Contractors who fit distribution panelboards in workshops and small plants need a resettable switch that protects one three-phase circuit. It must disconnect all three phases together on an overload or a short circuit. It must also work by hand as an ON/OFF switch, show when it has tripped, and trip even if someone holds the handle at ON. An electrician must be able to try the trip without current. The product is a three-pole moulded-case circuit breaker, mounted upright.

It sits in a closed, dry panelboard in air of up to 40 °C. No live part may be reachable around the handle, whatever its position. Nobody opens or repairs it; a faulty one is replaced.

The maker builds low-voltage switchgear. Assembly is by hand on bench fixtures, and tools must pay back within two years.

| Item | Target or limit |
|---|---|
| Yearly volume | 100,000 |
| Supply | 600 V AC, 60 Hz, 40 A continuous |
| Fault to interrupt | 65 kA at 480 V, to UL 489 |
| Overload | holds 40 A; trips within 1 h at 54 A and 4 min at 80 A |
| Instant trip | between 450 and 900 A AC |
| Insulation test | 2,200 V for 1 minute |
| Panelboard space | 105 mm wide, at most 170 mm high |
| Panelboard door | 120 mm in front of the panel |
| Panel screws | four M4 or No. 8, on 35 × 114.3 mm |
| Conductors | copper or aluminium, 2.5 to 50 mm² (14 to 1/0 AWG) |
| Handle force | at most 50 N |
| Life | 10,000 operations |
| Mass | at most 2.3 kg |
| Works cost | at most US$25 |

**Design reasoning**

**What the limits demand**

Three loads shape the breaker. At 40 A it must stay cool enough to run for years. At 54 A it must notice a rise of only a third. At 65 kA it must part its contacts and cool an arc before the case bursts. The hand adds a fourth demand: closing and opening must be quick however slowly the handle moves.

**Three poles in 105 mm**

The space divides into three poles at 35 mm pitch, and the panel screws fall in the partitions between them. The case is 104.9 wide and 152.4 high.

The mechanism could stand beside the poles. It needs a bay 34 wide, which would leave (105 − 34)/3 = 23.7 mm per pole. An arc chute with its cheeks is 23.2 wide, so nothing would remain for walls. The mechanism therefore sits in front of the middle pole's arm, and one crossbar carries all three arms. The price is that the mechanism is live at the middle pole's potential. Partitions are 9 mm thick beside the arcs and 5 mm beside the mechanism.

**One break per pole, and where its arc goes**

A bridge with two breaks per pole would share the arc, but it needs twelve silver pads instead of six and a second set of chutes. The cost limit decides for one break. Only the contacts are silver composite: 8 × 8 mm on the strap and 7 × 4 mm on the arm. The straps and the arm are silvered copper. The arm is 7 × 3 mm and carries 40/21 = 1.9 A/mm².

Open, each arm stands about 20 mm from its line strap. The line strap loops back under the fixed contact, so its current opposes the arm's. A short circuit throws the closed arm up by about 17° before the mechanism moves, which parts the contacts by about 9 mm at their nearest edges.

Seven notched steel plates per pole, at 4 mm pitch, split and cool the arc. Gas leaves through five slots at the line end. Tongues on the base rise into the cover along the partitions, so hot gas has no straight path between poles through the joint.

**Closing and opening at spring speed**

A handle that cams the crossbar directly would be cheaper, but it closes as slowly as the hand and cannot trip while held. I use a toggle driven over centre by two extension springs. The handle swings 26.5° from ON to OFF and carries the springs' upper ends across the line of the upper links. The knee then snaps over and stops against the cradle, 0.25 mm past centre.

A latch holds the cradle. When the latch lets go, the cradle swings 30° and the toggle folds, even with the handle held at ON. Moving the handle to 1.2° past OFF pushes the cradle back under its hook.

Each main spring pulls an estimated 62 N at ON. The contact springs press about 21 N on each arm's tail, 12 mm behind its pin. The contact is 34 mm ahead of the pin, so it receives 21 × 12/34 = 7.4 N.

**Sensing 54 A and 600 A**

Electronic sensing would need three current sensors, a supply and a board, which the cost limit does not allow. Each pole instead carries its current through a stainless heater of about 1.5 mΩ, giving 40² × 0.0015 = 2.4 W. The heater warms a bimetal, which pushes a calibration screw in a common trip bar.

The secondary latch overlaps by 0.8 mm at 15 mm from the bar's axis, and the screw acts at 7.5 mm. Release therefore takes 0.4 mm at the screw. I estimate that the bimetal moves 0.6 mm at 40 A and 1.1 mm at 54 A, so the screw's gap must be set between 0.2 and 0.7 mm. It is fitted at 0.2 mm, the lower limit, and adjusted from there. Each pole is set with real current after the case is shut, through a port in its end barrier.

For short circuits, a steel core around the heater pulls in an armature, which strikes the same bar. A test button presses the bar by hand.

**Keeping hands and panel from live metal**

The handle has a curved skirt that reaches 40° to each side. The ends of the cover's slot lie about 19° and 25° from upright, so the skirt still overlaps them by about 4° at ON and at reset. Cover screws sit at least 13 mm down 7 mm bores. Behind, a fibre sheet covers eleven of the screw heads that face the panel; the six under the terminals stand 13.5 mm away from it.

**Terminals for both metals**

Each terminal is a tinned aluminium collar with an opening of 10.5 × 10.4 mm and an M8 wire screw. The six collars weigh about 57 g; steel ones would weigh about 165 g. They are sawn from one extrusion.

**Materials and tools at 100,000 a year**

- Base, cover, handle, crossbar and trip bar are compression moulded in glass-filled polyester (BMC). A thermoplastic would creep under its screws beside heaters at 110 °C. The moulds ask for draft and, apart from the handle's two side-cored slots, no undercuts.
- Straps, heaters, frames, yoke, cores and armatures come from progressive dies. At 300,000 of each per-pole piece, the dies should earn their cost. They ask for bend radii of at least half the sheet's thickness and holes clear of bends.
- Arms, links, plates and latches are flat blanks. Cradle and latches are case hardened, because 10,000 operations would wear soft edges.
- Frame pins, knee pin and rivets are cold headed, with shoulders that space the sheets. Contacts are pressed and sintered as plain prisms. Springs are coiled, and the test button is injection moulded in glass-filled nylon.
- Insulating sheets are cut from vulcanised fibre with steel-rule dies, which cost little.
- Screws, clinch nuts, washers and dowels are bought in standard sizes; the spacer sleeves are bought too.

**Building it by hand**

1. The line straps receive nuts, contacts and barriers, and are screwed into the base from behind.
2. Each load strap, bimetal, heater, braid and arm is joined in a jig; the magnet is added.
3. Cradle, links and springs go between the frames, which are riveted. Crossbar, poles, yoke, handle and trip bar follow.
4. One fixture lowers this whole group into the base, where screws from behind hold it.
5. Chutes, baffles, barriers and cover go on from the front.
6. The poles are calibrated, then collars and rear sheet are fitted.

**Check against the brief**

- Space: height met, 152.4 of 170. The width is 104.9 of 105 as drawn, so the moulds must hold it to +0.1 mm.
- Door: met; the handle's tip reaches 105 of the 120 mm at its highest.
- Panel screws: met, holes on 35 × 114.3 that are 4.6 mm at their narrowest; a No. 8 is 4.2.
- Conductors: met by the size of the opening, as 1/0 AWG is about 9.5 mm across; heating and pull-out are to be tested.
- Mass: met, about 1.8 of 2.3 kg as drawn.
- No live part reachable around the handle: met in every position, by a skirt overlap of about 4° at worst. The terminal wells are open to a finger or a screwdriver, so the panelboard must cover them.
- All three phases together: met, as one latch frees the one crossbar that carries all three arms.
- Continuous 40 A and the overload times: to be tested. The setting window is only 0.5 mm wide, and warm air shifts it: the uncompensated bimetals' drift up to 40 °C must be worked out.
- Instant trip: to be tested; the estimate is 600 A AC. A slowly rising direct current would need an estimated 840 to 1,260 A, so I offer the breaker for AC only.
- 65 kA at 480 V: to be tested. The case's joint is not sealed, and no catch holds a blown-open arm until the mechanism follows. Before release, the cover's strength and the arm's fall-back time must be worked out, and a catch added if it falls too soon.
- 600 V service and the 2,200 V test: to be tested.
- Handle force: to be tested; reset is the hardest movement, at an estimated 34 N.
- Tripping with the handle held: to be tested.
- Showing a trip: to be tested; the tripped cradle should stop the handle about 16° short of OFF.
- Trying the trip without current: met by the test button: it travels 2.9 mm, and the latch lets go after 0.6 + 0.8 × 11.5/15 = 1.2 mm.
- Life: to be tested. The toggle is estimated to close only up to a friction of about 0.24, so it depends on its grease, whose friction must be shown to stay below that.
- Works cost: not costed against US$25, nor the tools against two years; both sums are due before the tools are ordered. Single breaks, small silver pads, the thermal trip and rule-cut fibre serve it.

design.py (build123d, millimetres) builds the pieces and their assembly, and ends with product, the parts list, where each made piece names the folder of its shop programs. Its other words: bodies: what moves as one, the first standing still; joins: how the copies of a body hold; joints: a tree, each at 0 in the pose drawn; after: joints that move first; stops: copies that meet at the end of a range; loops: pins that close a linkage; followers: pushed along until they touch; springs: their two ends; order: each copy with the way it comes from, and how far; show: about six seconds of the product at work; stands: false if it is held, hung or bolted down; mounted: what a wall, door or bench holds; set: formed after fitting; comes_out: pulls right out; part_of: the larger machine; limbs: a latch, tab or flap that bends as part of its piece; yearly: how many are made in a year; spec: the ratings, loads, sizes and flows of such a product; tools: tool points with their payload; harnesses: wires and cables with their ends, holds and runs, cut to length. Part 1 of 2:

FILE: design.py
"""Three-pole moulded-case circuit breaker, 40 A, 600 V, upright, with its handle at OFF."""
from functools import cache
from math import acos, atan2, cos, degrees, hypot, radians, sin

from build123d import *

# Pieces are drawn with the breaker on its back: x from the load end, y across, z from the panel.

# Case
HEIGHT, WIDTH, DEPTH = 152.4, 104.9, 85.9
PITCH = 35
POLES, PARTITIONS, SIDES = (-PITCH, 0, PITCH), (-PITCH / 2, PITCH / 2), (-1, 1)
DRAFT, WALL = 0.5, 4.5
BACK, SHOULDER = 1.2, 80.8
JOINT, JOINT_MID, JOINT_LOW = 56.5, 54.2, 51.2
JOINT_LINE = [(43.6, JOINT), (48.8, JOINT_LOW), (70.8, JOINT_LOW), (71, JOINT_MID), (123, JOINT_MID), (125.7, JOINT)]
FRONT_START = 25.4
ESCUTCHEON, ESCUTCHEON_W, ESCUTCHEON_TOP = (49.2, 118.7), 48, 88.3
WELL_W, THROAT_W, WELL_DEPTH = 27, 18.8, 17  # terminal wells
LUG_SEAT_X, LUG_SEAT = 4, (13, 31)  # ledge and cheeks that hold each collar
MOUNTS, MOUNT_D = (19.05, 133.35), 5  # M4 or No. 8 panel screws on 35 x 114.3
GROOVE_W, GROOVE_DEPTH, NOTCH_W, NOTCH_FLOOR = 7.6, 2.7, 9, 73.5
LEAD_SLOTS, LEAD_W, LEAD_END, LEAD_DEPTH = (53, 66), 3.2, 30.8, 2.8
TROUGH_X, TROUGH_W, TROUGH_TOP = 76.8, 5.4, 7.5
RECESS_START, RECESS_TOP, RECESS_DEPTH = 48.8, 4.3, 3
PADS, PAD_W = ((7, 19.5), (29.4, 36), (37.4, 42.8), (124.5, 137), (142.5, 152)), 4
GRIP_R, GRIP_T, GRIP_W, GRIP_TAPER = 63.8, 10.4, 14, 4.2  # handle
FLOOR, SHELF, SUMP, SUMP_FLOOR = 10, 20, (54.7, 73.2), 7  # the crossbar's carriers dip into the sumps
CHAMBER, CHAMBER_W, NECK_W = (22.6, 95.3), 26, 19
BAY, BAY_W, SKIRT_ROOM = (40.3, CHAMBER[1]), 34, 106  # room for the mechanism and the handle
ARC_WALL, ARM_SLOT = 2.2, 5.5  # walls between the arc and the mechanism
WINDOW_W, VENT_TOP, BAFFLE_X, BAFFLE_W, BAFFLE_T, FIBRE_T = 16, 73.5, 19.5, 21, 1.5, 1
LAP_TOP, LAP_W, LAP_END, LAP_PLAY = 61.3, 2, 14.6, 0.45  # the base's walls rise into the cover
WEB_Y = (BAY_W / 2 + PITCH - CHAMBER_W / 2) / 2
COVER_SCREWS, COVER_SEAT = [(x, y) for x in (35.5, 113) for y in PARTITIONS], 70  # heads out of a finger's reach
SCREW_GRIP, SHEET_T, SHEET_SEAT = 3.4, 0.8, 1.7

# Current path
STRAP_T, STRAP_W, STRAP_R, TONGUE_W, TONGUE_L = 2.5, 14, 2, 10.8, 14
TERMINAL_X, COLLAR_L, COLLAR_W, COLLAR_H, COLLAR_FLOOR, COLLAR_ROOF = 9.6, 14, 17, 17.4, 2.5, 8
TONGUE_X, NUT_T, WIRE_W, WIRE_GAP, CLINCH_D = TERMINAL_X - COLLAR_L / 2, 4.5, 10.5, 5, 4.2
LOOP_X, LOOP_TOP, RUNNER_X, RISER_X = 98.2, 21.5, 121, 127.5
POST_X, POST_D, LINE_SCREW_X, LOAD_SCREW_X = 110.2, 4.4, 117.5, 24
CONTACT_X, CONTACT_T, FIXED_W, MOVING_L = 111, 1.5, 8, 7
ARM_T, ARM_H, ARM_TAIL, BLOW_OPEN = 3, 7, 23, 23  # a short circuit throws the closed contacts 10.5 apart
BRAID_ON_ARM, BRAID_ON_HEATER, BRAID_Y, BRAID_L = (-12, 5), (46.7, 16), 3, 37
CHUTE_X, CHUTE_L, CHUTE_W = 113.8, 24.4, 21.2
PLATES, PLATE_PITCH, PLATE_Z, PLATE_T = 7, 4, 25.2, 1.5
TABS, TAB_W, TAB_HEAD, TAB_PROUD, TAB_HOLE = (-7.5, 2.5), 2.5, 4, 0.8, 3.2

# Points are (x, z); angles count from the line end toward the front.
# Mechanism; its pivots and latch faces are greased with MoS2
YOKE_AT, CRADLE_AT, HANGER_AT, BAR_AT = Vector(68, 41), Vector(82, 50), Vector(69, 66.6), Vector(61, 28)
OFF, RESET, ON = 9.5, 10.7, -17
OPEN, LOCKED, TRIPPED, COCKED = 25, -78, -30, 1.7  # LOCKED: the upper links at ON, with the knee 0.25 past centre
UPPER_L, LOWER_L, CRANK, LINK_W = 23, 17.4, 16, 8
STEEL_T, STEEL_R, FRAME_R, CRADLE_T, PLAY = 1.5, 0.8, 1.2, 2, 0.1
PIN_D, NECK_D, HEAD_SPREAD, HEAD_H, SINK, LINK_PIN_D, LINK_PIN_L, LEAD_IN = 4, 3, 1.5, 0.6, 0.7, 2.95, 32, 0.5
SPRING_Y, LOWER_Y, FRAME_Y, YOKE_Y = 6.9, 11, 12.7, 14.4
YOKE_R, YOKE_W, YOKE_TAB, RESET_PIN = 38.5, 17, 11.5, Vector(12.5, 24)
ANCHOR_X = -1.5  # the springs hang to the OFF side of the handle, and break the toggle 6 degrees before OFF
HOOK_D, HOOK_BAR, HOOK_SEAT_D, HOOK_SEAT_W = 2.4, 3, 3.2, 1.6
FOOT, FOOT_SCREW, HEEL_TOP = (82, 94), (88, 5.6), 52
FLANK_R, NOSE_ANGLE, HOOK_SLOPE, HOOK_BITE, LATCH_SWING = 31.3, 177, 2, 1.2, 9  # the nose throws the hook off up to a friction of 0.5
STOP_R, STOP_ANGLE = 7.5, 5
BAR_D, BLOCK_W, SEAT_X, SEAT_Z, LEDGE_X = 10, 21.6, 4, -17.5, 4.5
SKIRT_R, SKIRT_T, SKIRT_W, SKIRT_L, SKIRT_Z, SADDLE_W = 44, 2, 32.6, 57, 32.3, 12
TAIL_X, TAIL_W = -10, 22  # the skirt narrows between the cover's lugs

# Trip unit; the magnets unlatch it at about 600 A
LATCH_AT, TRIP_AT, ARMATURE_AT = Vector(46, 44.5), Vector(26.5, 59), Vector(31.4, 41)
TRIP_D, JOURNAL_D, PADDLE_T, PADDLE_W, PADDLE_DROP = 6, 4.6, 3.5, 14.6, 11
CATCH_L, CATCH_ROOT, CATCH_W, CATCH_T, CATCH_BITE, LIP_L = 15, -1, 6, 1.2, 0.8, 2.5
LATCH_SPRING_Z, LATCH_SPRING_L = 5.4, 16.6
BIMETAL_X, BIMETAL_T, BIMETAL_W, BIMETAL_FOOT, BIMETAL_L, BIMETAL_ROOT = 34.3, 1.2, 11, 11, 43, 14
HEATER_X, HEATER_T, HEATER_R, HEATER_TOP = BIMETAL_X + BIMETAL_T, 2, 2, 36
ADJUSTER_DROP, ADJUSTER_L, ADJUSTER_BOSS, ADJUSTER_GAP = 7.5, 10, 2.5, 0.2  # the gap is set to hold 40 A and trip at 54 A
CORE_T, CORE_R, CORE_Y, CORE_STEM, CORE_FOOT, CORE_SCREW = 2.5, 1.25, 7.5, 10, 12.5, 8.25
CORE_X = HEATER_X + HEATER_T + HEATER_R + CORE_T / 2
POLE_REACH, ARMATURE_Y, PIVOT_D, PIVOT_SEAT = 4.3, 10.3, 2, 1.98
ARMATURE_SWING = 9.8  # the open armature rests on the chamber's end wall, clear of all iron
COIL_WIRE, COIL_R, COIL_PITCH, COIL_LEG, COIL_Y = 0.7, 1.6, 1.45, 9.5, 6.8
BUTTON_X, BUTTON_D, BUTTON_HEAD, BUTTON_GUIDE = 38, 4.4, 6, (66, 75)
BUTTON_GAP, BUTTON_TRAVEL, LEVER_T = 0.6, 2.9, 3.2

UPRIGHT = Location((DEPTH / 2, 0, 0), (0, -90, 0))
ON_FLOOR, HANGING = (Align.CENTER, Align.CENTER, Align.MIN), (Align.CENTER, Align.CENTER, Align.MAX)


def turned(angle, x, y=0):
    return Vector(x, y).rotate(Axis.Z, angle)


def heading(v):
    return degrees(atan2(v.Y, v.X))


def corner(v, *radius):
    return (v.X, v.Y, *radius)


def meet(a, a_length, b, b_length):
    """Where two links from a and b meet, to the right of the way from a to b."""
    span = b - a
    fold = degrees(acos((a_length**2 + span.length**2 - b_length**2) / (2 * a_length * span.length)))
    return a + turned(heading(span) - fold, a_length)


def coil_lean(reach):
    """How far a leg of the armature's spring leans out to a face at this distance from the pivot."""
    return degrees(atan2(COIL_LEG, COIL_R) - acos((reach - COIL_WIRE / 2) / hypot(COIL_R, COIL_LEG)))


CRANK_AT, KNEE_ON = BAR_AT + turned(OPEN, CRANK), HANGER_AT + turned(LOCKED, UPPER_L)
KNEE_AT, CRANK_ON = meet(HANGER_AT, UPPER_L, CRANK_AT, LOWER_L), meet(BAR_AT, CRANK, KNEE_ON, LOWER_L)
CLOSED = heading(CRANK_ON - BAR_AT)
RESET_AT = YOKE_AT + RESET_PIN.rotate(Axis.Z, OFF)
STOP_AT, NOSE_AT = CRADLE_AT + turned(STOP_ANGLE, STOP_R), CRADLE_AT + turned(NOSE_ANGLE, FLANK_R)
RESET_EDGE = RESET_AT.X - CRADLE_AT.X - PIN_D / 2 - 0.05
TOGGLE = heading(KNEE_ON - HANGER_AT) - heading(KNEE_AT - HANGER_AT)
KNEE_FOLD = heading(CRANK_ON - KNEE_ON) - heading(CRANK_AT - KNEE_AT) - TOGGLE
ARM_REACH = CONTACT_X - BAR_AT.X - CRANK
ANCHOR_AT = YOKE_AT + turned(OFF, ANCHOR_X, YOKE_R)
SPRING_WAY = (ANCHOR_AT - KNEE_AT).normalized()
SPRING_FOOT, SPRING_TOP = KNEE_AT - SPRING_WAY * 2.9, ANCHOR_AT + SPRING_WAY * 2  # over the hooks
ADJUSTER_Z = TRIP_AT.Y - ADJUSTER_DROP
COIL_START = coil_lean(CORE_X - CORE_T - ARMATURE_AT.X - 0.1)
COIL_WIND = 9 * 360 + 180 - ARMATURE_SWING - COIL_START - coil_lean(POLE_REACH)

# Coil springs: outside diameter, wire, fitted length
MAIN_SPRING = (7.8, 1.3, (SPRING_TOP - SPRING_FOOT).length)
CONTACT_SPRING = (7.5, 0.9, -SEAT_Z - ARM_H / 2)
LATCH_SPRING = (4, 0.4, LATCH_SPRING_L)
BUTTON_SPRING = (5.8, 0.4, 8)


def outline(corners):
    """A face from (x, y) or (x, y, radius) corners."""
    anticlockwise = sum(a[0] * b[1] - a[1] * b[0] for a, b in zip(corners, corners[1:] + corners[:1])) > 0
    with BuildSketch() as face:
        Polygon(*[c[:2] for c in (corners if anticlockwise else corners[::-1])], align=None)
        for x, y, radius in [c for c in corners if len(c) == 3]:
            fillet(face.vertices().sort_by_distance((x, y, 0))[0], radius)
    return face.face()


def both_sides(half):
    return half + [(x, -y, *r) for x, y, *r in reversed(half)]


def both_ends(half):
    return half + [(HEIGHT - x, y, *r) for x, y, *r in reversed(half)]


def oblong(x0, x1, width, y=0, *radius):
    return [(x, y + side * width / 2, *radius) for x, side in ((x0, -1), (x1, -1), (x1, 1), (x0, 1))]


def drafted(corners, z0, z1, mode=Mode.ADD, draft=DRAFT):
    """Extrudes a plan from z0 to z1; it narrows on the way."""
    prism = extrude(outline(corners), abs(z1 - z0), taper=draft, mode=Mode.PRIVATE)
    add(Pos(0, 0, z0) * (prism if z1 > z0 else prism.mirror(Plane.XY)), mode=mode)


def across(corners, width, y=0, mode=Mode.ADD):
    """Extrudes a side view (x, z) to a width centred on y."""
    return extrude(Plane.XZ.offset(-y - width / 2) * outline(corners), width, mode=mode)


def rod(point, d, length, y=0, mode=Mode.ADD):
    """A cylinder along y through (x, z)."""
    with Locations((Vector(point).X, y, Vector(point).Y)):
        return Cylinder(d / 2, length, rotation=(90, 0, 0), mode=mode)


def cross_hole(point, d):
    rod(point, d, WIDTH, mode=Mode.SUBTRACT)


def elbow(x0, x1, y, z, t, r):
    """The bend from a sheet that lies on z up into a wall whose inside is at y."""
    with BuildSketch(Plane.YZ.offset(x0), mode=Mode.PRIVATE) as section:
        with Locations((y - r, z + t + r)):
            Circle(r + t)
            Circle(r, mode=Mode.SUBTRACT)
            Rectangle(r + t, r + t, align=(Align.MIN, Align.MAX), mode=Mode.INTERSECT)
    extrude(section.sketch, x1 - x0)


def channel(before, leg, after, y, t, r):
    """A sheet-metal U: half of its web (x, y) before and after the leg (x, z), whose inside is at y."""
    x0, x1 = leg[0][0], leg[-1][0]
    across([(x0, t + r), *leg, (x1, t + r)], t, y + t / 2)
    elbow(x0, x1, y, 0, t, r)
    mirror(about=Plane.XZ)
    extrude(outline(both_sides([*before, (x0, y - r), (x1, y - r), *after])), t)


# ---- Case

def case_block(joint, face):
    """The block from the joint to the front or rear face, with two grooves in each side."""
    drafted(oblong(0, HEIGHT, WIDTH, 0, 3), joint, face)
    with Locations(*[(x, side * WIDTH / 2) for x in MOUNTS for side in SIDES]):
        drafted(oblong(-GROOVE_W / 2, GROOVE_W / 2, 2 * GROOVE_DEPTH, 0, 1.2), face, joint, Mode.SUBTRACT)


WELL = both_sides([(-2, WELL_W / 2), (7, WELL_W / 2, 2), (11, THROAT_W / 2, 2), (WELL_DEPTH, THROAT_W / 2)])
WINDOW = oblong(BAFFLE_X - 4, BAFFLE_X + 4, WINDOW_W)
BAFFLE_SLOT = oblong(BAFFLE_X - BAFFLE_T / 2 - 0.4, BAFFLE_X + BAFFLE_T / 2 + 0.4, BAFFLE_W + 1)


def at_terminals(plan, z0, z1, mode=Mode.ADD, ends=(0, HEIGHT)):
    """Repeats a drafted plan of the middle load terminal on each pole at these ends."""
    with Locations(*[Location((end, y), 180 if end else 0) for end in ends for y in POLES]):
        drafted(plan, z0, z1, mode)


def laps(play, top):
    """Tongues along both partitions, full width round the screws, and along the outer walls beside the arcs."""
    near, far, wall = CHAMBER_W / 2 + PLAY - play, PITCH - CHAMBER_W / 2 - PLAY + play, PITCH + CHAMBER_W / 2 + PLAY
    start, bay_start, bay_end, thin = LAP_END - play, BAY[0] - PLAY + play, SKIRT_ROOM + ARC_WALL - play, LAP_W + 2 * play
    plan = [(start, far), (start, near), (bay_start, near), (bay_start, far - thin), (bay_end, far - thin), (bay_end, near),
            (HEIGHT - start, near), (HEIGHT - start, far)]
    for side in SIDES:
        drafted([(x, side * y) for x, y in plan], JOINT_LOW, top)
        drafted(oblong(LOOP_X - play, CHUTE_X + CHUTE_L / 2 + play, thin, side * (wall + LAP_W / 2)), JOINT_LOW, top)


BASE_SCREWS = [  # x, y and the level of what each holds
    *[(LINE_SCREW_X, y, FLOOR) for y in POLES], *[(LOAD_SCREW_X, y, SHELF) for y in POLES],
    *[(FOOT_SCREW[0], s * FOOT_SCREW[1], FLOOR) for s in SIDES], *[(CORE_X + CORE_SCREW, y, FLOOR) for y in POLES]]


def round_slot(x, z, width, top=JOINT):
    """Side view of a slot that opens toward the front and ends round at z."""
    r, flare = width / 2, width / 2 + (top - z) * sin(radians(DRAFT + 0.1))
    return [(x - flare, top), (x - r, z, r - 0.05), (x + r, z, r - 0.05), (x + flare, top)]


def pole_room():
    """The room in the base for one pole."""
    with BuildPart() as room:
        drafted(oblong(*CHAMBER, CHAMBER_W, 0, 1.5), JOINT, FLOOR)
        drafted(oblong(BAFFLE_X, BIMETAL_X - STRAP_T - STRAP_R, PITCH), FLOOR, SHELF, Mode.SUBTRACT, 1)  # load strap shelf
        drafted(oblong(*SUMP, BLOCK_W + 1.4, 0, 1), FLOOR, SUMP_FLOOR, draft=1)
        drafted(oblong(CHAMBER[1] - 1, CHUTE_X, ARM_SLOT), JOINT, SHELF)
        drafted(oblong(CHAMBER[1] + ARC_WALL, HEIGHT - CHAMBER[0], NECK_W, 0, 1), JOINT, FLOOR)
        drafted(oblong(CHUTE_X - CHUTE_L / 2 - 0.55, CHUTE_X + CHUTE_L / 2 + 0.55, CHAMBER_W, 0, 0.8), JOINT, FLOOR)
        with Locations((POST_X, 0, FLOOR)):  # anvil under the fixed contact
            Cone(POST_D / 2, POST_D / 2 - 0.2, LOOP_TOP - STRAP_T - FLOOR, align=ON_FLOOR, mode=Mode.SUBTRACT)
        for side in SIDES:  # ribs that keep the magnet core square
            drafted(oblong(CORE_X, CORE_X + CORE_FOOT, 2.5, side * (CORE_STEM / 2 + 1.45)), FLOOR, FLOOR + CORE_T - 0.5, Mode.SUBTRACT, 1)
    return room.part


@cache
def base_hollow():
    with BuildPart() as hollow:
        for x in LEAD_SLOTS:  # knock-outs for accessory leads
            across(round_slot(x, LEAD_END, LEAD_W), WIDTH + 2 * WALL)
        drafted(oblong(0, HEIGHT, WIDTH - 2 * LEAD_DEPTH), LEAD_END - 1, JOINT, Mode.SUBTRACT)
        at_terminals(WELL, JOINT, SHEET_SEAT)
        at_terminals(oblong(LUG_SEAT_X, BAFFLE_X, WELL_W + 2), 0, LUG_SEAT[1], Mode.SUBTRACT)
        at_terminals(oblong(0, TONGUE_X + COLLAR_L + 0.25, COLLAR_W + 0.45), LUG_SEAT[1], SHELF - COLLAR_FLOOR - PLAY)
        with Locations(*[(0, y) for y in POLES]):
            add(pole_room())
        at_terminals(WINDOW, JOINT, SHELF)
        at_terminals(BAFFLE_SLOT, JOINT, SHELF + STRAP_T)
        drafted(oblong(*BAY, BAY_W, 0, 1), JOINT, FLOOR)
        for side in SIDES:  # ledges under the frame's heels
            drafted(oblong(BAY[0] - 1, BAR_AT.X - BAR_D / 2, 7, side * (FRAME_Y + 2.8)), FLOOR, SHELF, Mode.SUBTRACT)
        across(round_slot(BAR_AT.X, BAR_AT.Y - BAR_D / 2 - PLAY, BAR_D + 0.3, LAP_TOP), 2 * PITCH)
        across(round_slot(TRIP_AT.X, TRIP_AT.Y - JOURNAL_D / 2 - PLAY, JOURNAL_D + 2 * PLAY, LAP_TOP), 2 * PITCH)
        with Locations(*[(x, y, LAP_TOP) for x, y in COVER_SCREWS]):
            Cone(1.35, 1.5, 16, align=HANGING)
    return hollow.part


def make_base():
    with BuildPart() as base:
        case_block(JOINT, 0)
        pads = [c for a, b in reversed(PADS) for c in ((b, BACK), (b - 1, 0), (a + 1, 0), (a, BACK))]
        across([(0, JOINT), *JOINT_LINE, (HEIGHT, JOINT), (HEIGHT, BACK), *pads, (0, BACK)], WIDTH + 2, mode=Mode.INTERSECT)
        drafted(oblong(-1, HEIGHT + 1, WIDTH - 2 * PAD_W - 2), 0, SHEET_SEAT, Mode.SUBTRACT, 10)
        at_terminals(WELL, 0, SHEET_SEAT, Mode.SUBTRACT)
        fins = both_ends([(-1, -1), (-1, FLOOR), (0, FLOOR), (0, BACK - 0.2, 4)])
        across(fins, 2 * PITCH, mode=Mode.SUBTRACT)  # rounds the partitions' ends
        with BuildSketch(Plane.XZ):  # trough for accessory leads
            with Locations((TROUGH_X, 0)):
                Ellipse(TROUGH_W / 2, TROUGH_TOP)
        extrude(amount=WIDTH, both=True, mode=Mode.SUBTRACT)
        for side in SIDES:
            drafted(oblong(RECESS_START, TROUGH_X, 2 * RECESS_DEPTH, side * WIDTH / 2), 0, RECESS_TOP, Mode.SUBTRACT, 1)
        laps(0, LAP_TOP)
        add(base_hollow(), mode=Mode.SUBTRACT)
        at_terminals(oblong(0, WELL_DEPTH - 1, COLLAR_W, 0, 2), 0, LUG_SEAT[0], Mode.SUBTRACT)
        at_terminals(oblong(-5, TERMINAL_X + 5, 10, 0, 4), LUG_SEAT[0], SHELF, Mode.SUBTRACT)  # for the collar's screw
        with Locations(*[(x, y) for x in MOUNTS for y in PARTITIONS]):
            Cone(4, 4.3, SHEET_SEAT, align=ON_FLOOR)
            Cone(MOUNT_D / 2 + 0.3, MOUNT_D / 2 - 0.2, JOINT, align=ON_FLOOR, mode=Mode.SUBTRACT)
            with Locations((0, 0, JOINT)):
                Cone(MOUNT_D / 2 - 0.2, MOUNT_D / 2 - 0.1, LAP_TOP - JOINT, align=ON_FLOOR, mode=Mode.SUBTRACT)
        for z in (FLOOR, SHELF):
            with Locations(*[(x, y) for x, y, level in BASE_SCREWS if level == z]):
                Cone(3.85, 3.65, z - SCREW_GRIP, align=ON_FLOOR, mode=Mode.SUBTRACT)
                Cylinder(1.7, z, align=ON_FLOOR, mode=Mode.SUBTRACT)
    return base.part


def cover_hollow():
    with BuildPart() as vault:  # over the handle's skirt
        rod(YOKE_AT, 2 * (SKIRT_R + 0.45), PITCH)
        across(oblong(0, HEIGHT, 2 * (DEPTH - WALL)), PITCH)
        drafted(oblong(BAY[0], SKIRT_ROOM, BAY_W, 0, 0.5), JOINT_LOW, DEPTH, Mode.INTERSECT)
    with BuildPart() as hollow:
        with Locations(*[(0, y) for y in POLES]):
            drafted(oblong(TRIP_AT.X - PADDLE_T - 1, CHAMBER[1], CHAMBER_W, 0, 1), JOINT_LOW, DEPTH)
            drafted(oblong(CHAMBER[1] - 3, SKIRT_ROOM - 0.5, NECK_W, 0, 2), JOINT_LOW, DEPTH)
            drafted(oblong(SKIRT_ROOM + ARC_WALL, HEIGHT - CHAMBER[0], NECK_W, 0, 2), JOINT_LOW, DEPTH)
        ceiling = [(0, JOINT_LOW), (0, SHOULDER - WALL), (FRONT_START + 3, SHOULDER - WALL), (FRONT_START + WALL, DEPTH - WALL)]
        across(both_ends(ceiling), WIDTH, mode=Mode.INTERSECT)
        add(vault.part)
        at_terminals(WINDOW, JOINT, VENT_TOP, ends=[HEIGHT])
        at_terminals(BAFFLE_SLOT, JOINT, SHOULDER - WALL, ends=[HEIGHT])
        at_terminals(WELL, DEPTH, JOINT_LOW, Mode.SUBTRACT, [HEIGHT])
        with Locations(*[(x, y, LAP_TOP + PLAY) for x, y in COVER_SCREWS]):
            Cone(5.3, 5.6, DEPTH - LAP_TOP, align=ON_FLOOR, mode=Mode.SUBTRACT)
        laps(LAP_PLAY, LAP_TOP + PLAY)
        with Locations((BUTTON_X, PITCH, BUTTON_GUIDE[0])):
            Cone(5.2, 5.5, DEPTH - BUTTON_GUIDE[0], align=ON_FLOOR, mode=Mode.SUBTRACT)
    return hollow.part


def make_cover():
    with BuildPart() as cover:
        case_block(JOINT_LOW, DEPTH)
        at_terminals(WELL, DEPTH, JOINT_LOW, Mode.SUBTRACT)
        front = both_ends([(0, JOINT), (0, SHOULDER, 2), (FRONT_START - 0.2, SHOULDER, 0.5), (FRONT_START, DEPTH, 0.5)])
        across(front + JOINT_LINE[::-1], WIDTH + 2, mode=Mode.INTERSECT)
        drafted(oblong(*ESCUTCHEON, ESCUTCHEON_W, 0, 2), DEPTH, ESCUTCHEON_TOP, draft=10)
        add(cover_hollow(), mode=Mode.SUBTRACT)
        drafted(oblong(YOKE_AT.X - 15, YOKE_AT.X + 19.8, GRIP_W + 2.4, 0, 1.5), ESCUTCHEON_TOP, DEPTH - WALL, Mode.SUBTRACT, 7)
        for side in SIDES:
            drafted(oblong(LATCH_AT.X - 3, LATCH_AT.X + 3, 3.6, side * (FRAME_Y + STEEL_T / 2)), DEPTH - WALL, HEEL_TOP + PLAY)  # holds the frame's heel down
            drafted(oblong(BAY[0] - 1, LATCH_AT.X + 2.5, 6, side * (FRAME_Y + 2.8)), DEPTH - WALL, LAP_TOP + PLAY)
            drafted(oblong(BAR_AT.X - BAR_D / 2 - 0.25, BAR_AT.X + BAR_D / 2 + 0.25, WALL, side * WEB_Y),
                    LAP_TOP + PLAY, BAR_AT.Y + BAR_D / 2 + 0.2)  # shuts the crossbar's slot
        with Locations(*[(x + 0.4, side * WIDTH / 2) for x in MOUNTS for side in SIDES]):
            drafted(oblong(-NOTCH_W / 2, NOTCH_W / 2, 7, 0, 1.5), SHOULDER, NOTCH_FLOOR, Mode.SUBTRACT)
        with Locations(*[(x, y, NOTCH_FLOOR) for x in MOUNTS for y in PARTITIONS]):
            Cone(4.2, 4.3, SHOULDER - NOTCH_FLOOR, align=ON_FLOOR, mode=Mode.SUBTRACT)
            Cone(MOUNT_D / 2 - 0.2, MOUNT_D / 2, NOTCH_FLOOR - JOINT, align=HANGING, mode=Mode.SUBTRACT)
        with Locations(*[(x, y, COVER_SEAT) for x, y in COVER_SCREWS]):
            Cone(3.5, 3.7, ESCUTCHEON_TOP - COVER_SEAT, align=ON_FLOOR, mode=Mode.SUBTRACT)
            Cone(1.85, 2.15, COVER_SEAT - JOINT_LOW, align=HANGING, mode=Mode.SUBTRACT)
        with Locations((BUTTON_X, PITCH, BUTTON_GUIDE[1])):
            Cone(BUTTON_HEAD / 2 + 0.15, BUTTON_HEAD / 2 + 0.3, DEPTH - BUTTON_GUIDE[1], align=ON_FLOOR, mode=Mode.SUBTRACT)
            Hole(BUTTON_D / 2 + 0.15)
    return cover.part


def tab_slot(side):
    """Side view of the handle's slot for one tab of the yoke."""
    return oblong(side * YOKE_W / 2, side * (YOKE_TAB + PLAY / 2), STEEL_T + PLAY, YOKE_R - (STEEL_T + PLAY) / 2)


def make_handle():
    """Its saddle slides sideways on to the yoke's two tabs and hooks under them."""
    plan = both_sides([(-SKIRT_L / 2, TAIL_W / 2), (TAIL_X, TAIL_W / 2, 0.5), (TAIL_X, SKIRT_W / 2, 2), (SKIRT_L / 2, SKIRT_W / 2)])
    with BuildPart() as handle:
        rod((0, 0), 2 * SKIRT_R, PITCH)
        cross_hole((0, 0), 2 * (SKIRT_R - SKIRT_T))
        drafted(oblong(-YOKE_TAB - 2.6, YOKE_TAB + 2.6, SADDLE_W), SKIRT_R, YOKE_R - STEEL_T - 1.8, draft=1)
        rod((0, 0), 2 * SKIRT_R, PITCH, mode=Mode.INTERSECT)
        drafted(plan, SKIRT_Z, SKIRT_R + 1, Mode.INTERSECT, 1)
        drafted(oblong(-YOKE_W / 2 - 0.9, YOKE_W / 2 + 0.9, SKIRT_W), SKIRT_Z, YOKE_R, Mode.SUBTRACT, 1)
        drafted(oblong(ANCHOR_X - 4.4, ANCHOR_X + 4.4, SKIRT_W), YOKE_R, YOKE_R + 2.7, Mode.SUBTRACT, 5)  # passes over the springs' hooks
        for side in SIDES:
            across(tab_slot(side), SKIRT_W, mode=Mode.SUBTRACT)
        drafted(oblong(-GRIP_T / 2, GRIP_T / 2, GRIP_W, 0, 2.5), SKIRT_R - 1, GRIP_R, draft=GRIP_TAPER)
        fillet(handle.edges().group_by(Axis.Z)[-1], 0.6)
        drafted(oblong(-GRIP_T / 2 - 0.4, 0, GRIP_W - 6), SKIRT_R - 1, 53, draft=GRIP_TAPER)  # rib on the OFF side
    return handle.part


BUTTON_FACE, BUTTON_NECK = BUTTON_GUIDE[0] - DEPTH + 0.2, BUTTON_GUIDE[0] - BUTTON_GUIDE[1] - BUTTON_SPRING[2]


def make_test_button():
    """Drawn as moulded, x toward the panel; its split, barbed foot snaps through the cover."""
    foot, r, head = BUTTON_GUIDE[0] - TRIP_AT.Y - LEVER_T / 2 - BUTTON_GAP, BUTTON_D / 2, BUTTON_HEAD / 2
    with BuildPart() as button:
        revolve(outline([(BUTTON_FACE, 0), (BUTTON_FACE, head, 0.6), (BUTTON_NECK, head), (BUTTON_NECK, r), (0, r), (0, r + 0.55),
                         (0.8, r + 0.55), (foot, r - 0.1), (foot, 0)]), Axis.X)
        with Locations(*[(0, 0, side * head) for side in SIDES]):
            Box(2 * foot, BUTTON_HEAD, head, align=(Align.MIN, Align.CENTER, Align.CENTER), mode=Mode.SUBTRACT)
        extrude(outline(oblong(-10, foot + 2, 1.5, 0, 0.7)), head, both=True, mode=Mode.SUBTRACT)
    return button.part


REAR_SHEET = both_ends(both_sides([(17, 46.8, 2), (17, 23), (24.5, 23, 1), (24.5, 12, 1), (17, 12)]))
BARRIER, BAFFLE = [oblong(0, top - SHELF - STRAP_T - 0.2, BAFFLE_W, 0, 1) for top in (JOINT, SHOULDER - WALL)]
PORT = (ADJUSTER_Z - SHELF - STRAP_T, 0)  # for the calibration key; a dab of silicone seals it
VENTS, VENT_W, VENT_L = [24 + 6.2 * n for n in range(5)], 3.1, 13  # they blow out in front of the collar
STRAP_BARRIER = both_sides([(LOOP_X - CONTACT_X, 9, 1), (3, 9, 1), (3, FIXED_W / 2 + 0.2), (-FIXED_W / 2 - 0.2, FIXED_W / 2 + 0.2)])


def flat(corners, t, holes=(), d=0):
    """A blank that lies on z = 0."""
    with BuildPart() as blank:
        extrude(outline(corners), t)
        for hole in holes:
            with Locations(hole):
                Hole(d / 2)
    return blank.part


def make_rear_sheet():
    return flat(REAR_SHEET, SHEET_T)


def make_end_barrier():
    return flat(BARRIER, BAFFLE_T, [PORT], VENT_W)


def make_vent_baffle():
    with BuildPart() as baffle:
        with BuildSketch():
            add(outline(BAFFLE))
            with Locations(*[(x, 0) for x in VENTS]):
                SlotOverall(VENT_L, VENT_W, rotation=90, mode=Mode.SUBTRACT)
        extrude(amount=BAFFLE_T)
    return baffle.part


def make_strap_barrier():
    return flat(STRAP_BARRIER, FIBRE_T)


# ---- Current path and arc chutes

TONGUE = [(TONGUE_X, TONGUE_W / 2, 1.5), (TONGUE_X + TONGUE_L, TONGUE_W / 2, 1.3), (TONGUE_X + TONGUE_L + 2, STRAP_W / 2, 1.3)]


def make_line_strap():
    t, r, loop = STRAP_T, STRAP_R, (LOOP_TOP - FLOOR) / 2
    centre, end = Vector(LOOP_X + loop, FLOOR + loop), HEIGHT - TONGUE_X
    with BuildPart() as strap:
        rod(centre, 2 * loop, STRAP_W)
        cross_hole(centre, 2 * (loop - t))
        split(bisect_by=Plane.YZ.offset(centre.X), keep=Keep.BOTTOM)
        across([(centre.X, FLOOR), (RISER_X, FLOOR, r + t), (RISER_X, SHELF, r), (end, SHELF), (end, SHELF + t),
                (RISER_X - t, SHELF + t, r + t), (RISER_X - t, FLOOR + t, r), (centre.X, FLOOR + t)], STRAP_W)
        for x, d in ((POST_X, POST_D + 0.3), (LINE_SCREW_X, CLINCH_D), (HEIGHT - TERMINAL_X, 4.5)):
            with Locations((x, 0)):
                Hole(d / 2)
        across(oblong(centre.X, RUNNER_X, t, LOOP_TOP - t / 2), STRAP_W)
        extrude(outline(both_sides([(HEIGHT - x, y, r) for x, y, r in TONGUE] + [(0, STRAP_W / 2)])), JOINT, mode=Mode.INTERSECT)
    return strap.part


def make_load_strap():
    t, r = STRAP_T, STRAP_R
    with BuildPart() as strap:
        across([(TONGUE_X, SHELF), (BIMETAL_X - t, SHELF, r), (BIMETAL_X - t, BIMETAL_FOOT), (BIMETAL_X, BIMETAL_FOOT),
                (BIMETAL_X, SHELF + t, r + t), (TONGUE_X, SHELF + t)], STRAP_W)
        extrude(outline(both_sides(TONGUE + [(HEIGHT, STRAP_W / 2)])), JOINT, mode=Mode.INTERSECT)
        for x, d in ((LOAD_SCREW_X, CLINCH_D), (TERMINAL_X, 4.5)):
            with Locations((x, 0, SHELF)):
                Hole(d / 2)
    return strap.part


COLLAR = [(y, z, r) for z, y, r in oblong(-COLLAR_FLOOR, COLLAR_H + COLLAR_ROOF, COLLAR_W, 0, 1.5)]
COLLAR_WINDOW = [(y, z, r) for z, y, r in both_sides([(0, TONGUE_W / 2 + 0.4, 0.4), (STRAP_T + NUT_T + 0.3, TONGUE_W / 2 + 0.4, 0.5),
                                                      (STRAP_T + NUT_T + 1.1, WIRE_W / 2, 0.5), (COLLAR_H, WIRE_W / 2, 0.9)])]


def make_collar():
    """Box lug for 14 to 1/0 AWG (UL 486); the opening of 10.5 x 10.4 takes the 50 mm2 gauges A9 and B9 of IEC 60947-1."""
    with BuildPart() as collar:
        extrude(Plane.YZ * outline(COLLAR), COLLAR_L / 2, both=True)
        extrude(Plane.YZ * outline(COLLAR_WINDOW), COLLAR_L / 2, both=True, mode=Mode.SUBTRACT)
        Hole(2.25)
        Cylinder(4, COLLAR_H + COLLAR_ROOF, align=ON_FLOOR, mode=Mode.SUBTRACT)
    return collar.part


NUT = oblong(-COLLAR_L / 2, COLLAR_L / 2, TONGUE_W + 0.2, 0, 2.5)


def make_collar_nut():
    return flat(NUT, NUT_T, [(0, 0)], 4)  # M4


def make_fixed_contact():
    return flat(oblong(-FIXED_W / 2, FIXED_W / 2, FIXED_W, 0, 0.8), CONTACT_T)


def make_moving_contact():
    return flat(oblong(-MOVING_L / 2, MOVING_L / 2, ARM_T + 1, 0, 0.8), CONTACT_T)


BIMETAL = oblong(0, BIMETAL_L, BIMETAL_W, 0, 1)


def make_bimetal():
    return flat(BIMETAL, BIMETAL_T)


def make_heater():
    """Carries the pole's current up the bimetal's face, through the magnet and over its core, down to a foot that is screwed to the base."""
    t, r, foot = HEATER_T, HEATER_R, FLOOR + CORE_T
    centre = Vector(HEATER_X + t + r, HEATER_TOP)
    down, end = centre.X + r, CORE_X + CORE_FOOT
    with BuildPart() as heater:
        rod(centre, 2 * (r + t), BIMETAL_W)
        cross_hole(centre, 2 * r)
        split(bisect_by=Plane.XY.offset(HEATER_TOP))
        across([(HEATER_X, foot), (HEATER_X + t, foot), (HEATER_X + t, HEATER_TOP), (HEATER_X, HEATER_TOP)], BIMETAL_W)
        across([(down, HEATER_TOP), (down, foot, r + t), (end, foot), (end, foot + t), (down + t, foot + t, r), (down + t, HEATER_TOP)], BIMETAL_W)
        with Locations((CORE_X + CORE_SCREW, 0, foot)):  # M3
            Hole(1.5)
    return heater.part


def lever(corners, t, holes):
    """A flat stamping on edge, with ((x, z), diameter) holes."""
    with BuildPart() as blank:
        across(corners, t)
        for point, d in holes:
            cross_hole(point, d)
    return blank.part


ARM = [(-ARM_TAIL, -ARM_H / 2, 1.5), (-6, -ARM_H / 2, 2), (0, -ARM_H / 2 - 1.3, 6), (LEDGE_X - 0.4, -ARM_H / 2, 2), (ARM_REACH + 4, -ARM_H / 2),
       (ARM_REACH + 4, 0, 2), (ARM_REACH + 1, ARM_H / 2, 2), (0, ARM_H / 2 + 2.2, 6), (-12, ARM_H / 2, 2), (-ARM_TAIL, ARM_H / 2, 2)]
ARM_HOLES = [((0, 0), NECK_D + PLAY)]


def make_moving_arm():
    return lever(ARM, ARM_T, ARM_HOLES)


def arc_plate(staked):
    """The plate's outline, with its four tabs spread or still straight."""
    x, y, w = CHUTE_L / 2 - 0.6, CHUTE_W / 2, TAB_W / 2
    out = y + FIBRE_T
    half = [(w, y), (w, out), (TAB_HEAD / 2, out), (TAB_HEAD / 2, out + TAB_PROUD)] if staked else [(w, y), (w, out + TAB_PROUD * TAB_HEAD / TAB_W + 0.08, 0.7)]
    edge = [(tab + s * u, *v) for tab in TABS for s in SIDES for u, *v in half[::-s]]
    notch = both_sides([(-x, -5, 1), (2, -3.5, 2), (6, -1, 0.8)])
    return [(-x, y, 1), *edge, (x, y, 1), (x, -y, 1), *[(-u, -v, *r) for u, v, *r in edge], (-x, -y, 1), *notch]


def make_arc_plate():
    return flat(arc_plate(True), PLATE_T)


CHEEK = [(-CHUTE_L / 2, FLOOR), (CHUTE_L / 2, FLOOR), (CHUTE_L / 2, JOINT_MID - 0.3), (-CHUTE_L / 2, JOINT_MID - 0.3)]
CHEEK_HOLES = [((x * (-1) ** i, PLATE_Z + i * PLATE_PITCH), TAB_HOLE) for i in range(PLATES) for x in TABS]


def make_chute_cheek():
    return lever(CHEEK, FIBRE_T, CHEEK_HOLES)


def crossbar_slots():
    """Room for each arm, its spring and its braid. The open arm lies on the ledge ahead of its pin, the blown arm on the slope behind it."""
    heel, toe = [Vector(CRANK, 0) + turned(BLOW_OPEN, x, -ARM_H / 2) for x in (-32, -6)]
    with BuildPart() as slots:
        for y in POLES:
            drafted(oblong(-10, 30, ARM_T + 0.6, y), 8, SEAT_Z)
            drafted(oblong(-10, SEAT_X, 7, y), 8, SEAT_Z)
        across([(heel.X, SEAT_Z - 1), corner(heel), corner(toe), (CRANK + LEDGE_X - 0.3, toe.Y), (CRANK + LEDGE_X, -ARM_H / 2),
                (32, -ARM_H / 2), (32, SEAT_Z - 1)], WIDTH, mode=Mode.SUBTRACT)
        with Locations(*[(SEAT_X, y, SEAT_Z) for y in POLES]):
            Cone(CONTACT_SPRING[0] / 2 + 0.2, CONTACT_SPRING[0] / 2 + 1, 8 - SEAT_Z, align=ON_FLOOR)
    return slots.part


def make_crossbar(drilled=True):
    carrier = [(-6.5, 0), (-4, SEAT_Z - 2, 2), (SEAT_X + 6, SEAT_Z - 2, 2), (CRANK + 7.5, -7, 2), (CRANK + 8, 0), (CRANK + 4, 5.5, 3), (-5.8, 5.5, 2)]
    with BuildPart() as bar:
        for y in POLES:
            for z in (8, SEAT_Z - 3):
                drafted(oblong(-10, 30, BLOCK_W, y), 0, z)
        across(carrier, WIDTH, mode=Mode.INTERSECT)
        rod((0, 0), BAR_D, 2 * PITCH)
        for side in SIDES:  # collars against the partitions
            rod((0, 0), BAR_D + 4, 2, side * (PITCH - CHAMBER_W / 2 + 1.6))
        add(crossbar_slots(), mode=Mode.SUBTRACT)
        if drilled:
            cross_hole((CRANK, 0), NECK_D)
    return bar.part


# ---- Mechanism

def yoke_stop(angle, side):
    """The two corners of the frame's edge that the reset pin meets."""
    return [corner(YOKE_AT + turned(heading(RESET_PIN) + angle, RESET_PIN.length + side * step, side * PIN_D / 2), 0.8) for step in (-2.6, 2.6)]


BAR_NOTCH = BAR_D / 2 + 0.15
FRAME = [(FOOT[1], 60, 3), *yoke_stop(ON, -1), *yoke_stop(RESET, 1), (68, 70, 3), (53, HEEL_TOP, 5), (41.5, HEEL_TOP, 2),
         (41.5, 40, 3), (49.5, 34, 3), (49.5, SHELF, 1), (BAR_AT.X - BAR_NOTCH, SHELF, 1),
         (BAR_AT.X - BAR_NOTCH, BAR_AT.Y + BAR_NOTCH, BAR_NOTCH - 0.05), (BAR_AT.X + BAR_NOTCH, BAR_AT.Y + BAR_NOTCH, BAR_NOTCH - 0.05),
         (BAR_AT.X + BAR_NOTCH, 15, 1), (FOOT[0], 15, 1)]
FRAME_PINS = (CRADLE_AT, LATCH_AT, STOP_AT)
CRANK_WAY = (CRANK_ON - CRANK_AT).normalized()
CRANK_SLOT = (CRANK_AT + CRANK_WAY * (PIN_D - NECK_D) / 2, CRANK_ON + CRANK_WAY)  # its upper end stops the open crossbar


def make_left_frame():
    root = FLOOR + STEEL_T + FRAME_R
    with BuildPart() as frame:
        across([(FOOT[1], root), *FRAME, (FOOT[0], root)], STEEL_T, FRAME_Y + STEEL_T / 2)
        elbow(*FOOT, FRAME_Y, FLOOR, STEEL_T, FRAME_R)
        extrude(Pos(0, 0, FLOOR) * outline([(FOOT[0], FRAME_Y - FRAME_R), (FOOT[0], 0.5, 1), (FOOT[1], 0.5, 1), (FOOT[1], FRAME_Y - FRAME_R)]), STEEL_T)
        with Locations((*FOOT_SCREW, FLOOR)):  # drawn collar, M3
            Cylinder((3 + STEEL_T) / 2, STEEL_T + 1.3, align=ON_FLOOR)
            Hole(1.5)
        rod(YOKE_AT, PIN_D + STEEL_T, STEEL_T, FRAME_Y + 1.5 * STEEL_T)  # drawn collar that the yoke rocks on
        cross_hole(YOKE_AT, PIN_D)
        for point in FRAME_PINS:
            cross_hole(point, NECK_D + PLAY)
        with BuildSketch(Plane.XZ):
            SlotCenterPoint((CRANK_SLOT[0] + CRANK_SLOT[1]) / 2, CRANK_SLOT[0], PIN_D)
        extrude(amount=-WIDTH, mode=Mode.SUBTRACT)
    return frame.part


def make_right_frame():
    return mirror(make_left_frame(), Plane.XZ)


FORK = (PIN_D + STEEL_T + PLAY) / 2
YOKE_LEG = [(-YOKE_W / 2, 21, 2), (-7, YOKE_R + 3.5, 1.5), (-FORK, YOKE_R + 3.5, 0.8), (-FORK, YOKE_R - FORK, FORK - 0.02), (FORK, YOKE_R - FORK, FORK - 0.02),
            (FORK, YOKE_R + 3.5, 0.8), (7, YOKE_R + 3.5, 1.5), (7.5, 22, 3), (RESET_PIN.X + 4.5, 18.5, 3),
            (RESET_PIN.X + 4.5, 11, 3), (YOKE_W / 2, 6, 2)]
TAB_Y, NOTCH_X = SPRING_Y - HOOK_D / 2, ANCHOR_X - HOOK_BAR / 2
YOKE = ([(-YOKE_TAB, TAB_Y, 1), (NOTCH_X, TAB_Y, 1), (NOTCH_X, TAB_Y + HOOK_D, 1), (-YOKE_W / 2, TAB_Y + HOOK_D, 0.8)], YOKE_LEG,
        [(YOKE_W / 2, TAB_Y, 0.8), (YOKE_TAB, TAB_Y, 1)], YOKE_Y, STEEL_T, FRAME_R)
YOKE_HOLES = [((ANCHOR_X + (HOOK_BAR + HOOK_D) / 2, side * SPRING_Y), HOOK_D) for side in SIDES]
RESET_HOLES = [(-1, PIN_D + PLAY), (1, NECK_D + PLAY)]


def make_yoke():
    with BuildPart() as yoke:
        channel(*YOKE)
        for side, d in RESET_HOLES:
            rod((RESET_PIN.X, YOKE_R - RESET_PIN.Y), d, YOKE_Y, side * YOKE_Y, Mode.SUBTRACT)
        for point, d in YOKE_HOLES:  # each spring is pulled up an open notch, and its hook drops into the hole beyond
            with Locations(point):
                Hole(d / 2)
    return yoke.part


def cradle_outline():
    """About its pivot: latch step, a flank that holds the tripped latch aside, knee stop, stop face and reset edge."""
    nose, hanger = NOSE_AT - CRADLE_AT, HANGER_AT - CRADLE_AT
    top, stop = hanger.Y + 4.8, STOP_ANGLE - TRIPPED
    return [corner(nose + turned(HOOK_SLOPE, 3), 1), corner(nose), corner(turned(NOSE_ANGLE + 7, FLANK_R / cos(radians(6.5))), FLANK_R - 2),
            corner(turned(NOSE_ANGLE + 13, FLANK_R, 2), 1.5), (-25, -9, 1.5), (-25, -1, 3),
            corner(hanger + turned(LOCKED, UPPER_L - 4.5, PIN_D / 2), 2), corner(hanger + turned(LOCKED, UPPER_L + 1.8, PIN_D / 2), 1),
            (4.8, -3.6, 4), corner(turned(stop, 4.6, PIN_D / 2), 1), corner(turned(stop, 8.8, PIN_D / 2), 0.5), (1, 8.8, 2),
            (RESET_EDGE, 9.5, 1.5), (RESET_EDGE, hanger.Y + 1, 1), (RESET_EDGE - 2, top - 1, 2), (hanger.X - 3.5, top, 4)]


CRADLE_HOLES = [((0, 0), PIN_D + PLAY), (corner(HANGER_AT - CRADLE_AT), PIN_D + PLAY)]


def make_cradle():
    return lever(cradle_outline(), CRADLE_T, CRADLE_HOLES)


def latch_outline():
    """About its pivot: hook, a face that rides on the tripped cradle, spring spigot, and the lip and nose that lie on the secondary latch."""
    nose, (x, z) = NOSE_AT - LATCH_AT, corner(TRIP_AT - LATCH_AT)
    tip, seat, spring, end, lip = nose + turned(HOOK_SLOPE, HOOK_BITE), x + LATCH_SPRING_L, z + LATCH_SPRING_Z, x + CATCH_L, z + CATCH_T / 2
    face = [corner((CRADLE_AT + turned(NOSE_ANGLE - a, FLANK_R + 0.2) - LATCH_AT).rotate(Axis.Z, -LATCH_SWING), r) for a, r in ((11, 20), (21, 1))]
    return [(-4.3, -4.3, 4), (5, -4.3, 4), corner(nose + turned(HOOK_SLOPE, -1.5), 1), corner(tip), *face, (4, spring + 2.3, 2),
            (seat, spring + 2.3), (seat, spring + 1), (seat - 2.5, spring + 1, 0.6), (seat - 2.5, spring - 1, 0.6), (seat, spring - 1), (seat, spring - 3.05),
            (end - LIP_L, spring - 3.05, 0.6), (end - LIP_L, lip), (end, lip), (end, lip - CATCH_BITE), (end + 3.6, lip - CATCH_BITE, 1), (end + 3.6, 10.5, 2), (-4.3, 7, 3)]


LATCH_HOLES = [((0, 0), PIN_D + PLAY)]


def make_primary_latch():
    return lever(latch_outline(), CRADLE_T, LATCH_HOLES)


CATCH, CATCH_KEY, KEY_D = oblong(CATCH_ROOT, CATCH_L, CATCH_W, 0, 0.6), (2, 0), 2


def make_secondary_latch():
    return flat(CATCH, CATCH_T, [CATCH_KEY], KEY_D)


def link(length):
    return oblong(-LINK_W / 2, length + LINK_W / 2, LINK_W, 0, LINK_W / 2 - 0.5)


UPPER_HOLES = [((0, 0), NECK_D + PLAY), ((UPPER_L, 0), PIN_D + PLAY)]
LOWER_HOLES = [((0, 0), NECK_D + PLAY), ((LOWER_L, 0), LINK_PIN_D + PLAY)]


def make_upper_link():
    with BuildPart() as blank:
        add(lever(link(UPPER_L), STEEL_T, UPPER_HOLES))
        with Locations(Plane.XZ.offset(STEEL_T / 2)):
            CounterSinkHole((NECK_D + PLAY) / 2, (NECK_D + PLAY) / 2 + SINK, counter_sink_angle=90)
    return blank.part


def make_lower_link():
    return lever(link(LOWER_L), STEEL_T, LOWER_HOLES)


def shoulder_pin(half, neck=NECK_D, staked=True):
    """A pin along y between two sheets whose insides are at +-half."""
    with BuildPart() as pin:
        rod((0, 0), neck, 2 * (half + STEEL_T))
        rod((0, 0), PIN_D, 2 * half)
        for side in SIDES if staked else ():
            rod((0, 0), HEAD_SPREAD * neck, HEAD_H, side * (half + STEEL_T + HEAD_H / 2))
    return pin.part


UPPER_Y = CRADLE_T / 2 + PLAY


def make_frame_pin():
    return shoulder_pin(FRAME_Y)


def make_link_rivet():
    """Its ends are spun flush into the links, so that the springs pass smooth faces."""
    with BuildPart() as rivet:
        add(shoulder_pin(UPPER_Y, staked=False))
        with Locations(*[Location((0, side * (UPPER_Y + STEEL_T), 0), (side * 90, 0, 0)) for side in SIDES]):
            Cone(NECK_D / 2 + SINK, NECK_D / 2, SINK, align=ON_FLOOR)
    return rivet.part


def make_knee_pin():
    with BuildPart() as pin:
        add(shoulder_pin(LOWER_Y, staked=False))
        for side in SIDES:  # grooves that keep the springs clear of the links
            rod((0, 0), PIN_D + 1, HOOK_SEAT_W, side * SPRING_Y, Mode.SUBTRACT)
            rod((0, 0), HOOK_SEAT_D, HOOK_SEAT_W, side * SPRING_Y)
    return pin.part


def make_link_pin():
    """It slides in through an empty outer carrier and spans the bay, whose walls keep it in."""
    with BuildPart() as pin:
        rod((0, 0), LINK_PIN_D, LINK_PIN_L)
        chamfer(pin.edges().filter_by(GeomType.CIRCLE), LEAD_IN)
    return pin.part


def make_reset_pin():
    """Its shoulder bears the riveting, so that the yoke's legs stay apart."""
    with BuildPart() as pin:
        rod((0, 0), NECK_D, 2 * (YOKE_Y + STEEL_T))
        rod((0, 0), PIN_D, 2 * YOKE_Y + STEEL_T, STEEL_T / 2)
        for side, d in zip(SIDES, (NECK_D, PIN_D)):
            rod((0, 0), HEAD_SPREAD * d, HEAD_H, side * (YOKE_Y + STEEL_T + HEAD_H / 2))
    return pin.part


def tube(d, wall, length):
    with BuildPart() as piece:
        Cylinder(d / 2, length, align=ON_FLOOR)
        Hole(d / 2 - wall)
    return piece.part


def make_main_spring():
    return tube(*MAIN_SPRING)


def make_contact_spring():
    return tube(*CONTACT_SPRING)


def make_latch_spring():
    return tube(*LATCH_SPRING)


def make_button_spring():
    return tube(*BUTTON_SPRING)


# ---- Trip unit

def make_trip_bar(tapped=True):
    """Drawn as moulded: x toward the panel, z toward the line end."""
    with BuildPart() as bar:
        rod((0, 0), JOURNAL_D, 2 * PITCH)
        for y in POLES:
            rod((0, 0), TRIP_D, CHAMBER_W - 0.8, y)
            drafted(oblong(-2, PADDLE_DROP, PADDLE_W, y, 0.8), 0, -PADDLE_T, draft=1)  # paddle for the armature
            with Locations((ADJUSTER_DROP, y)):  # boss for the calibration screw, M3
                Cone(3.2, 3.1, ADJUSTER_BOSS, align=ON_FLOOR)
                if tapped:
                    Hole(1.5)
        drafted(oblong(-LATCH_SPRING_Z - 2.4, 0, 7, 0, 1), 0, -PADDLE_T, draft=1)
        with Locations((-LATCH_SPRING_Z, 0)):
            Cone(1.45, 1.2, 2.5, align=ON_FLOOR)
        drafted(oblong(-2.4, 2.4, CATCH_W + 4), 0, 5.5, draft=1)
        add(Rot(0, -90, 0) * Pos(0, 0, -CATCH_T / 2) * make_secondary_latch(), mode=Mode.SUBTRACT)
        drafted(oblong(-LEVER_T / 2 - 0.09, LEVER_T / 2 + 0.09, 6, PITCH), 0, BUTTON_X - TRIP_AT.X + 2)  # lever for the test button
    return bar.part


CORE_PIVOT = Vector(ARMATURE_AT.Y - FLOOR, CORE_X - ARMATURE_AT.X)

POLE_Z, POLE_SPAN, POLE_RELIEF = CORE_PIVOT.Y + POLE_REACH, (14.5, 26), 0.2  # a wedge of air keeps the armature from sticking
CORE_WEB, LUG_R = 8.5, 2.4  # the web starts below the poles, and slim lugs carry the pin
CORE_LEG = [(CORE_WEB, CORE_T + CORE_R + 0.2), (POLE_SPAN[0], 7.5, 2), (POLE_SPAN[0], POLE_Z - POLE_RELIEF, 1), (POLE_SPAN[1] + 0.5, POLE_Z),
            (POLE_SPAN[1] + 1, CORE_PIVOT.Y + LUG_R, 1.25), *[corner(CORE_PIVOT + (LUG_R, -side * LUG_R), 2) for side in SIDES],
            (POLE_SPAN[1], CORE_PIVOT.Y - LUG_R, 1.25)]
CORE = ([(CORE_T + CORE_R, CORE_STEM / 2), (CORE_WEB, CORE_STEM / 2, 1)], CORE_LEG, [], CORE_Y, CORE_T, CORE_R)


def make_magnet_core():
    t, r = CORE_T, CORE_R
    with BuildPart() as core:
        channel(*CORE)
        across([(2 * t + r, 0), (2 * t + r, t), (0, t, r + t), (0, -CORE_FOOT), (t, -CORE_FOOT), (t, 0, r)], CORE_STEM)
        cross_hole(CORE_PIVOT, PIVOT_SEAT)
        with Locations(Location((0, 0, -CORE_SCREW), (0, 90, 0))):
            Hole(1.6)
    return core.part


EAR, EAR_Z, FACE_Y = 3.2, STEEL_T + POLE_REACH, CORE_Y + CORE_T
EAR_NECK = 1.3  # each ear's neck saturates, so that little flux passes by the poles
RELIEF_X, RELIEF_Y = EAR_NECK + 1.8, ARMATURE_Y - STEEL_R - 0.8
EAR_SIDE = [(EAR_NECK, 2.8, 0.8), (EAR, 4.2, 1.5), (EAR, EAR_Z + EAR, 2.5)]
ARMATURE = ([(-5, 4.2, 1), (-9, 4.2, 1), (-9, FACE_Y, 1), (-RELIEF_X, FACE_Y), (-RELIEF_X, RELIEF_Y, 0.7), (-EAR_NECK, RELIEF_Y, 0.7)],
            [(side * x, z, r) for side in SIDES for x, z, r in EAR_SIDE[::-side]],
            [(EAR_NECK, RELIEF_Y, 0.7), (RELIEF_X, RELIEF_Y, 0.7), (RELIEF_X, FACE_Y), (16.5, FACE_Y, 1)], ARMATURE_Y, STEEL_T, STEEL_R)


def make_armature():
    with BuildPart() as armature:
        channel(*ARMATURE)
        cross_hole((0, EAR_Z), PIVOT_D + 2 * PLAY)
    return armature.part


def make_armature_spring():
    with BuildPart() as spring:
        with BuildLine():
            Helix(COIL_PITCH, COIL_PITCH * COIL_WIND / 360, COIL_R)
        with BuildSketch(Plane.XZ), Locations((COIL_R, 0)):
            Circle(COIL_WIRE / 2)
        sweep(is_frenet=True)
        for end in spring.faces().filter_by(GeomType.PLANE):
            extrude(end, COIL_LEG)
    return spring.part
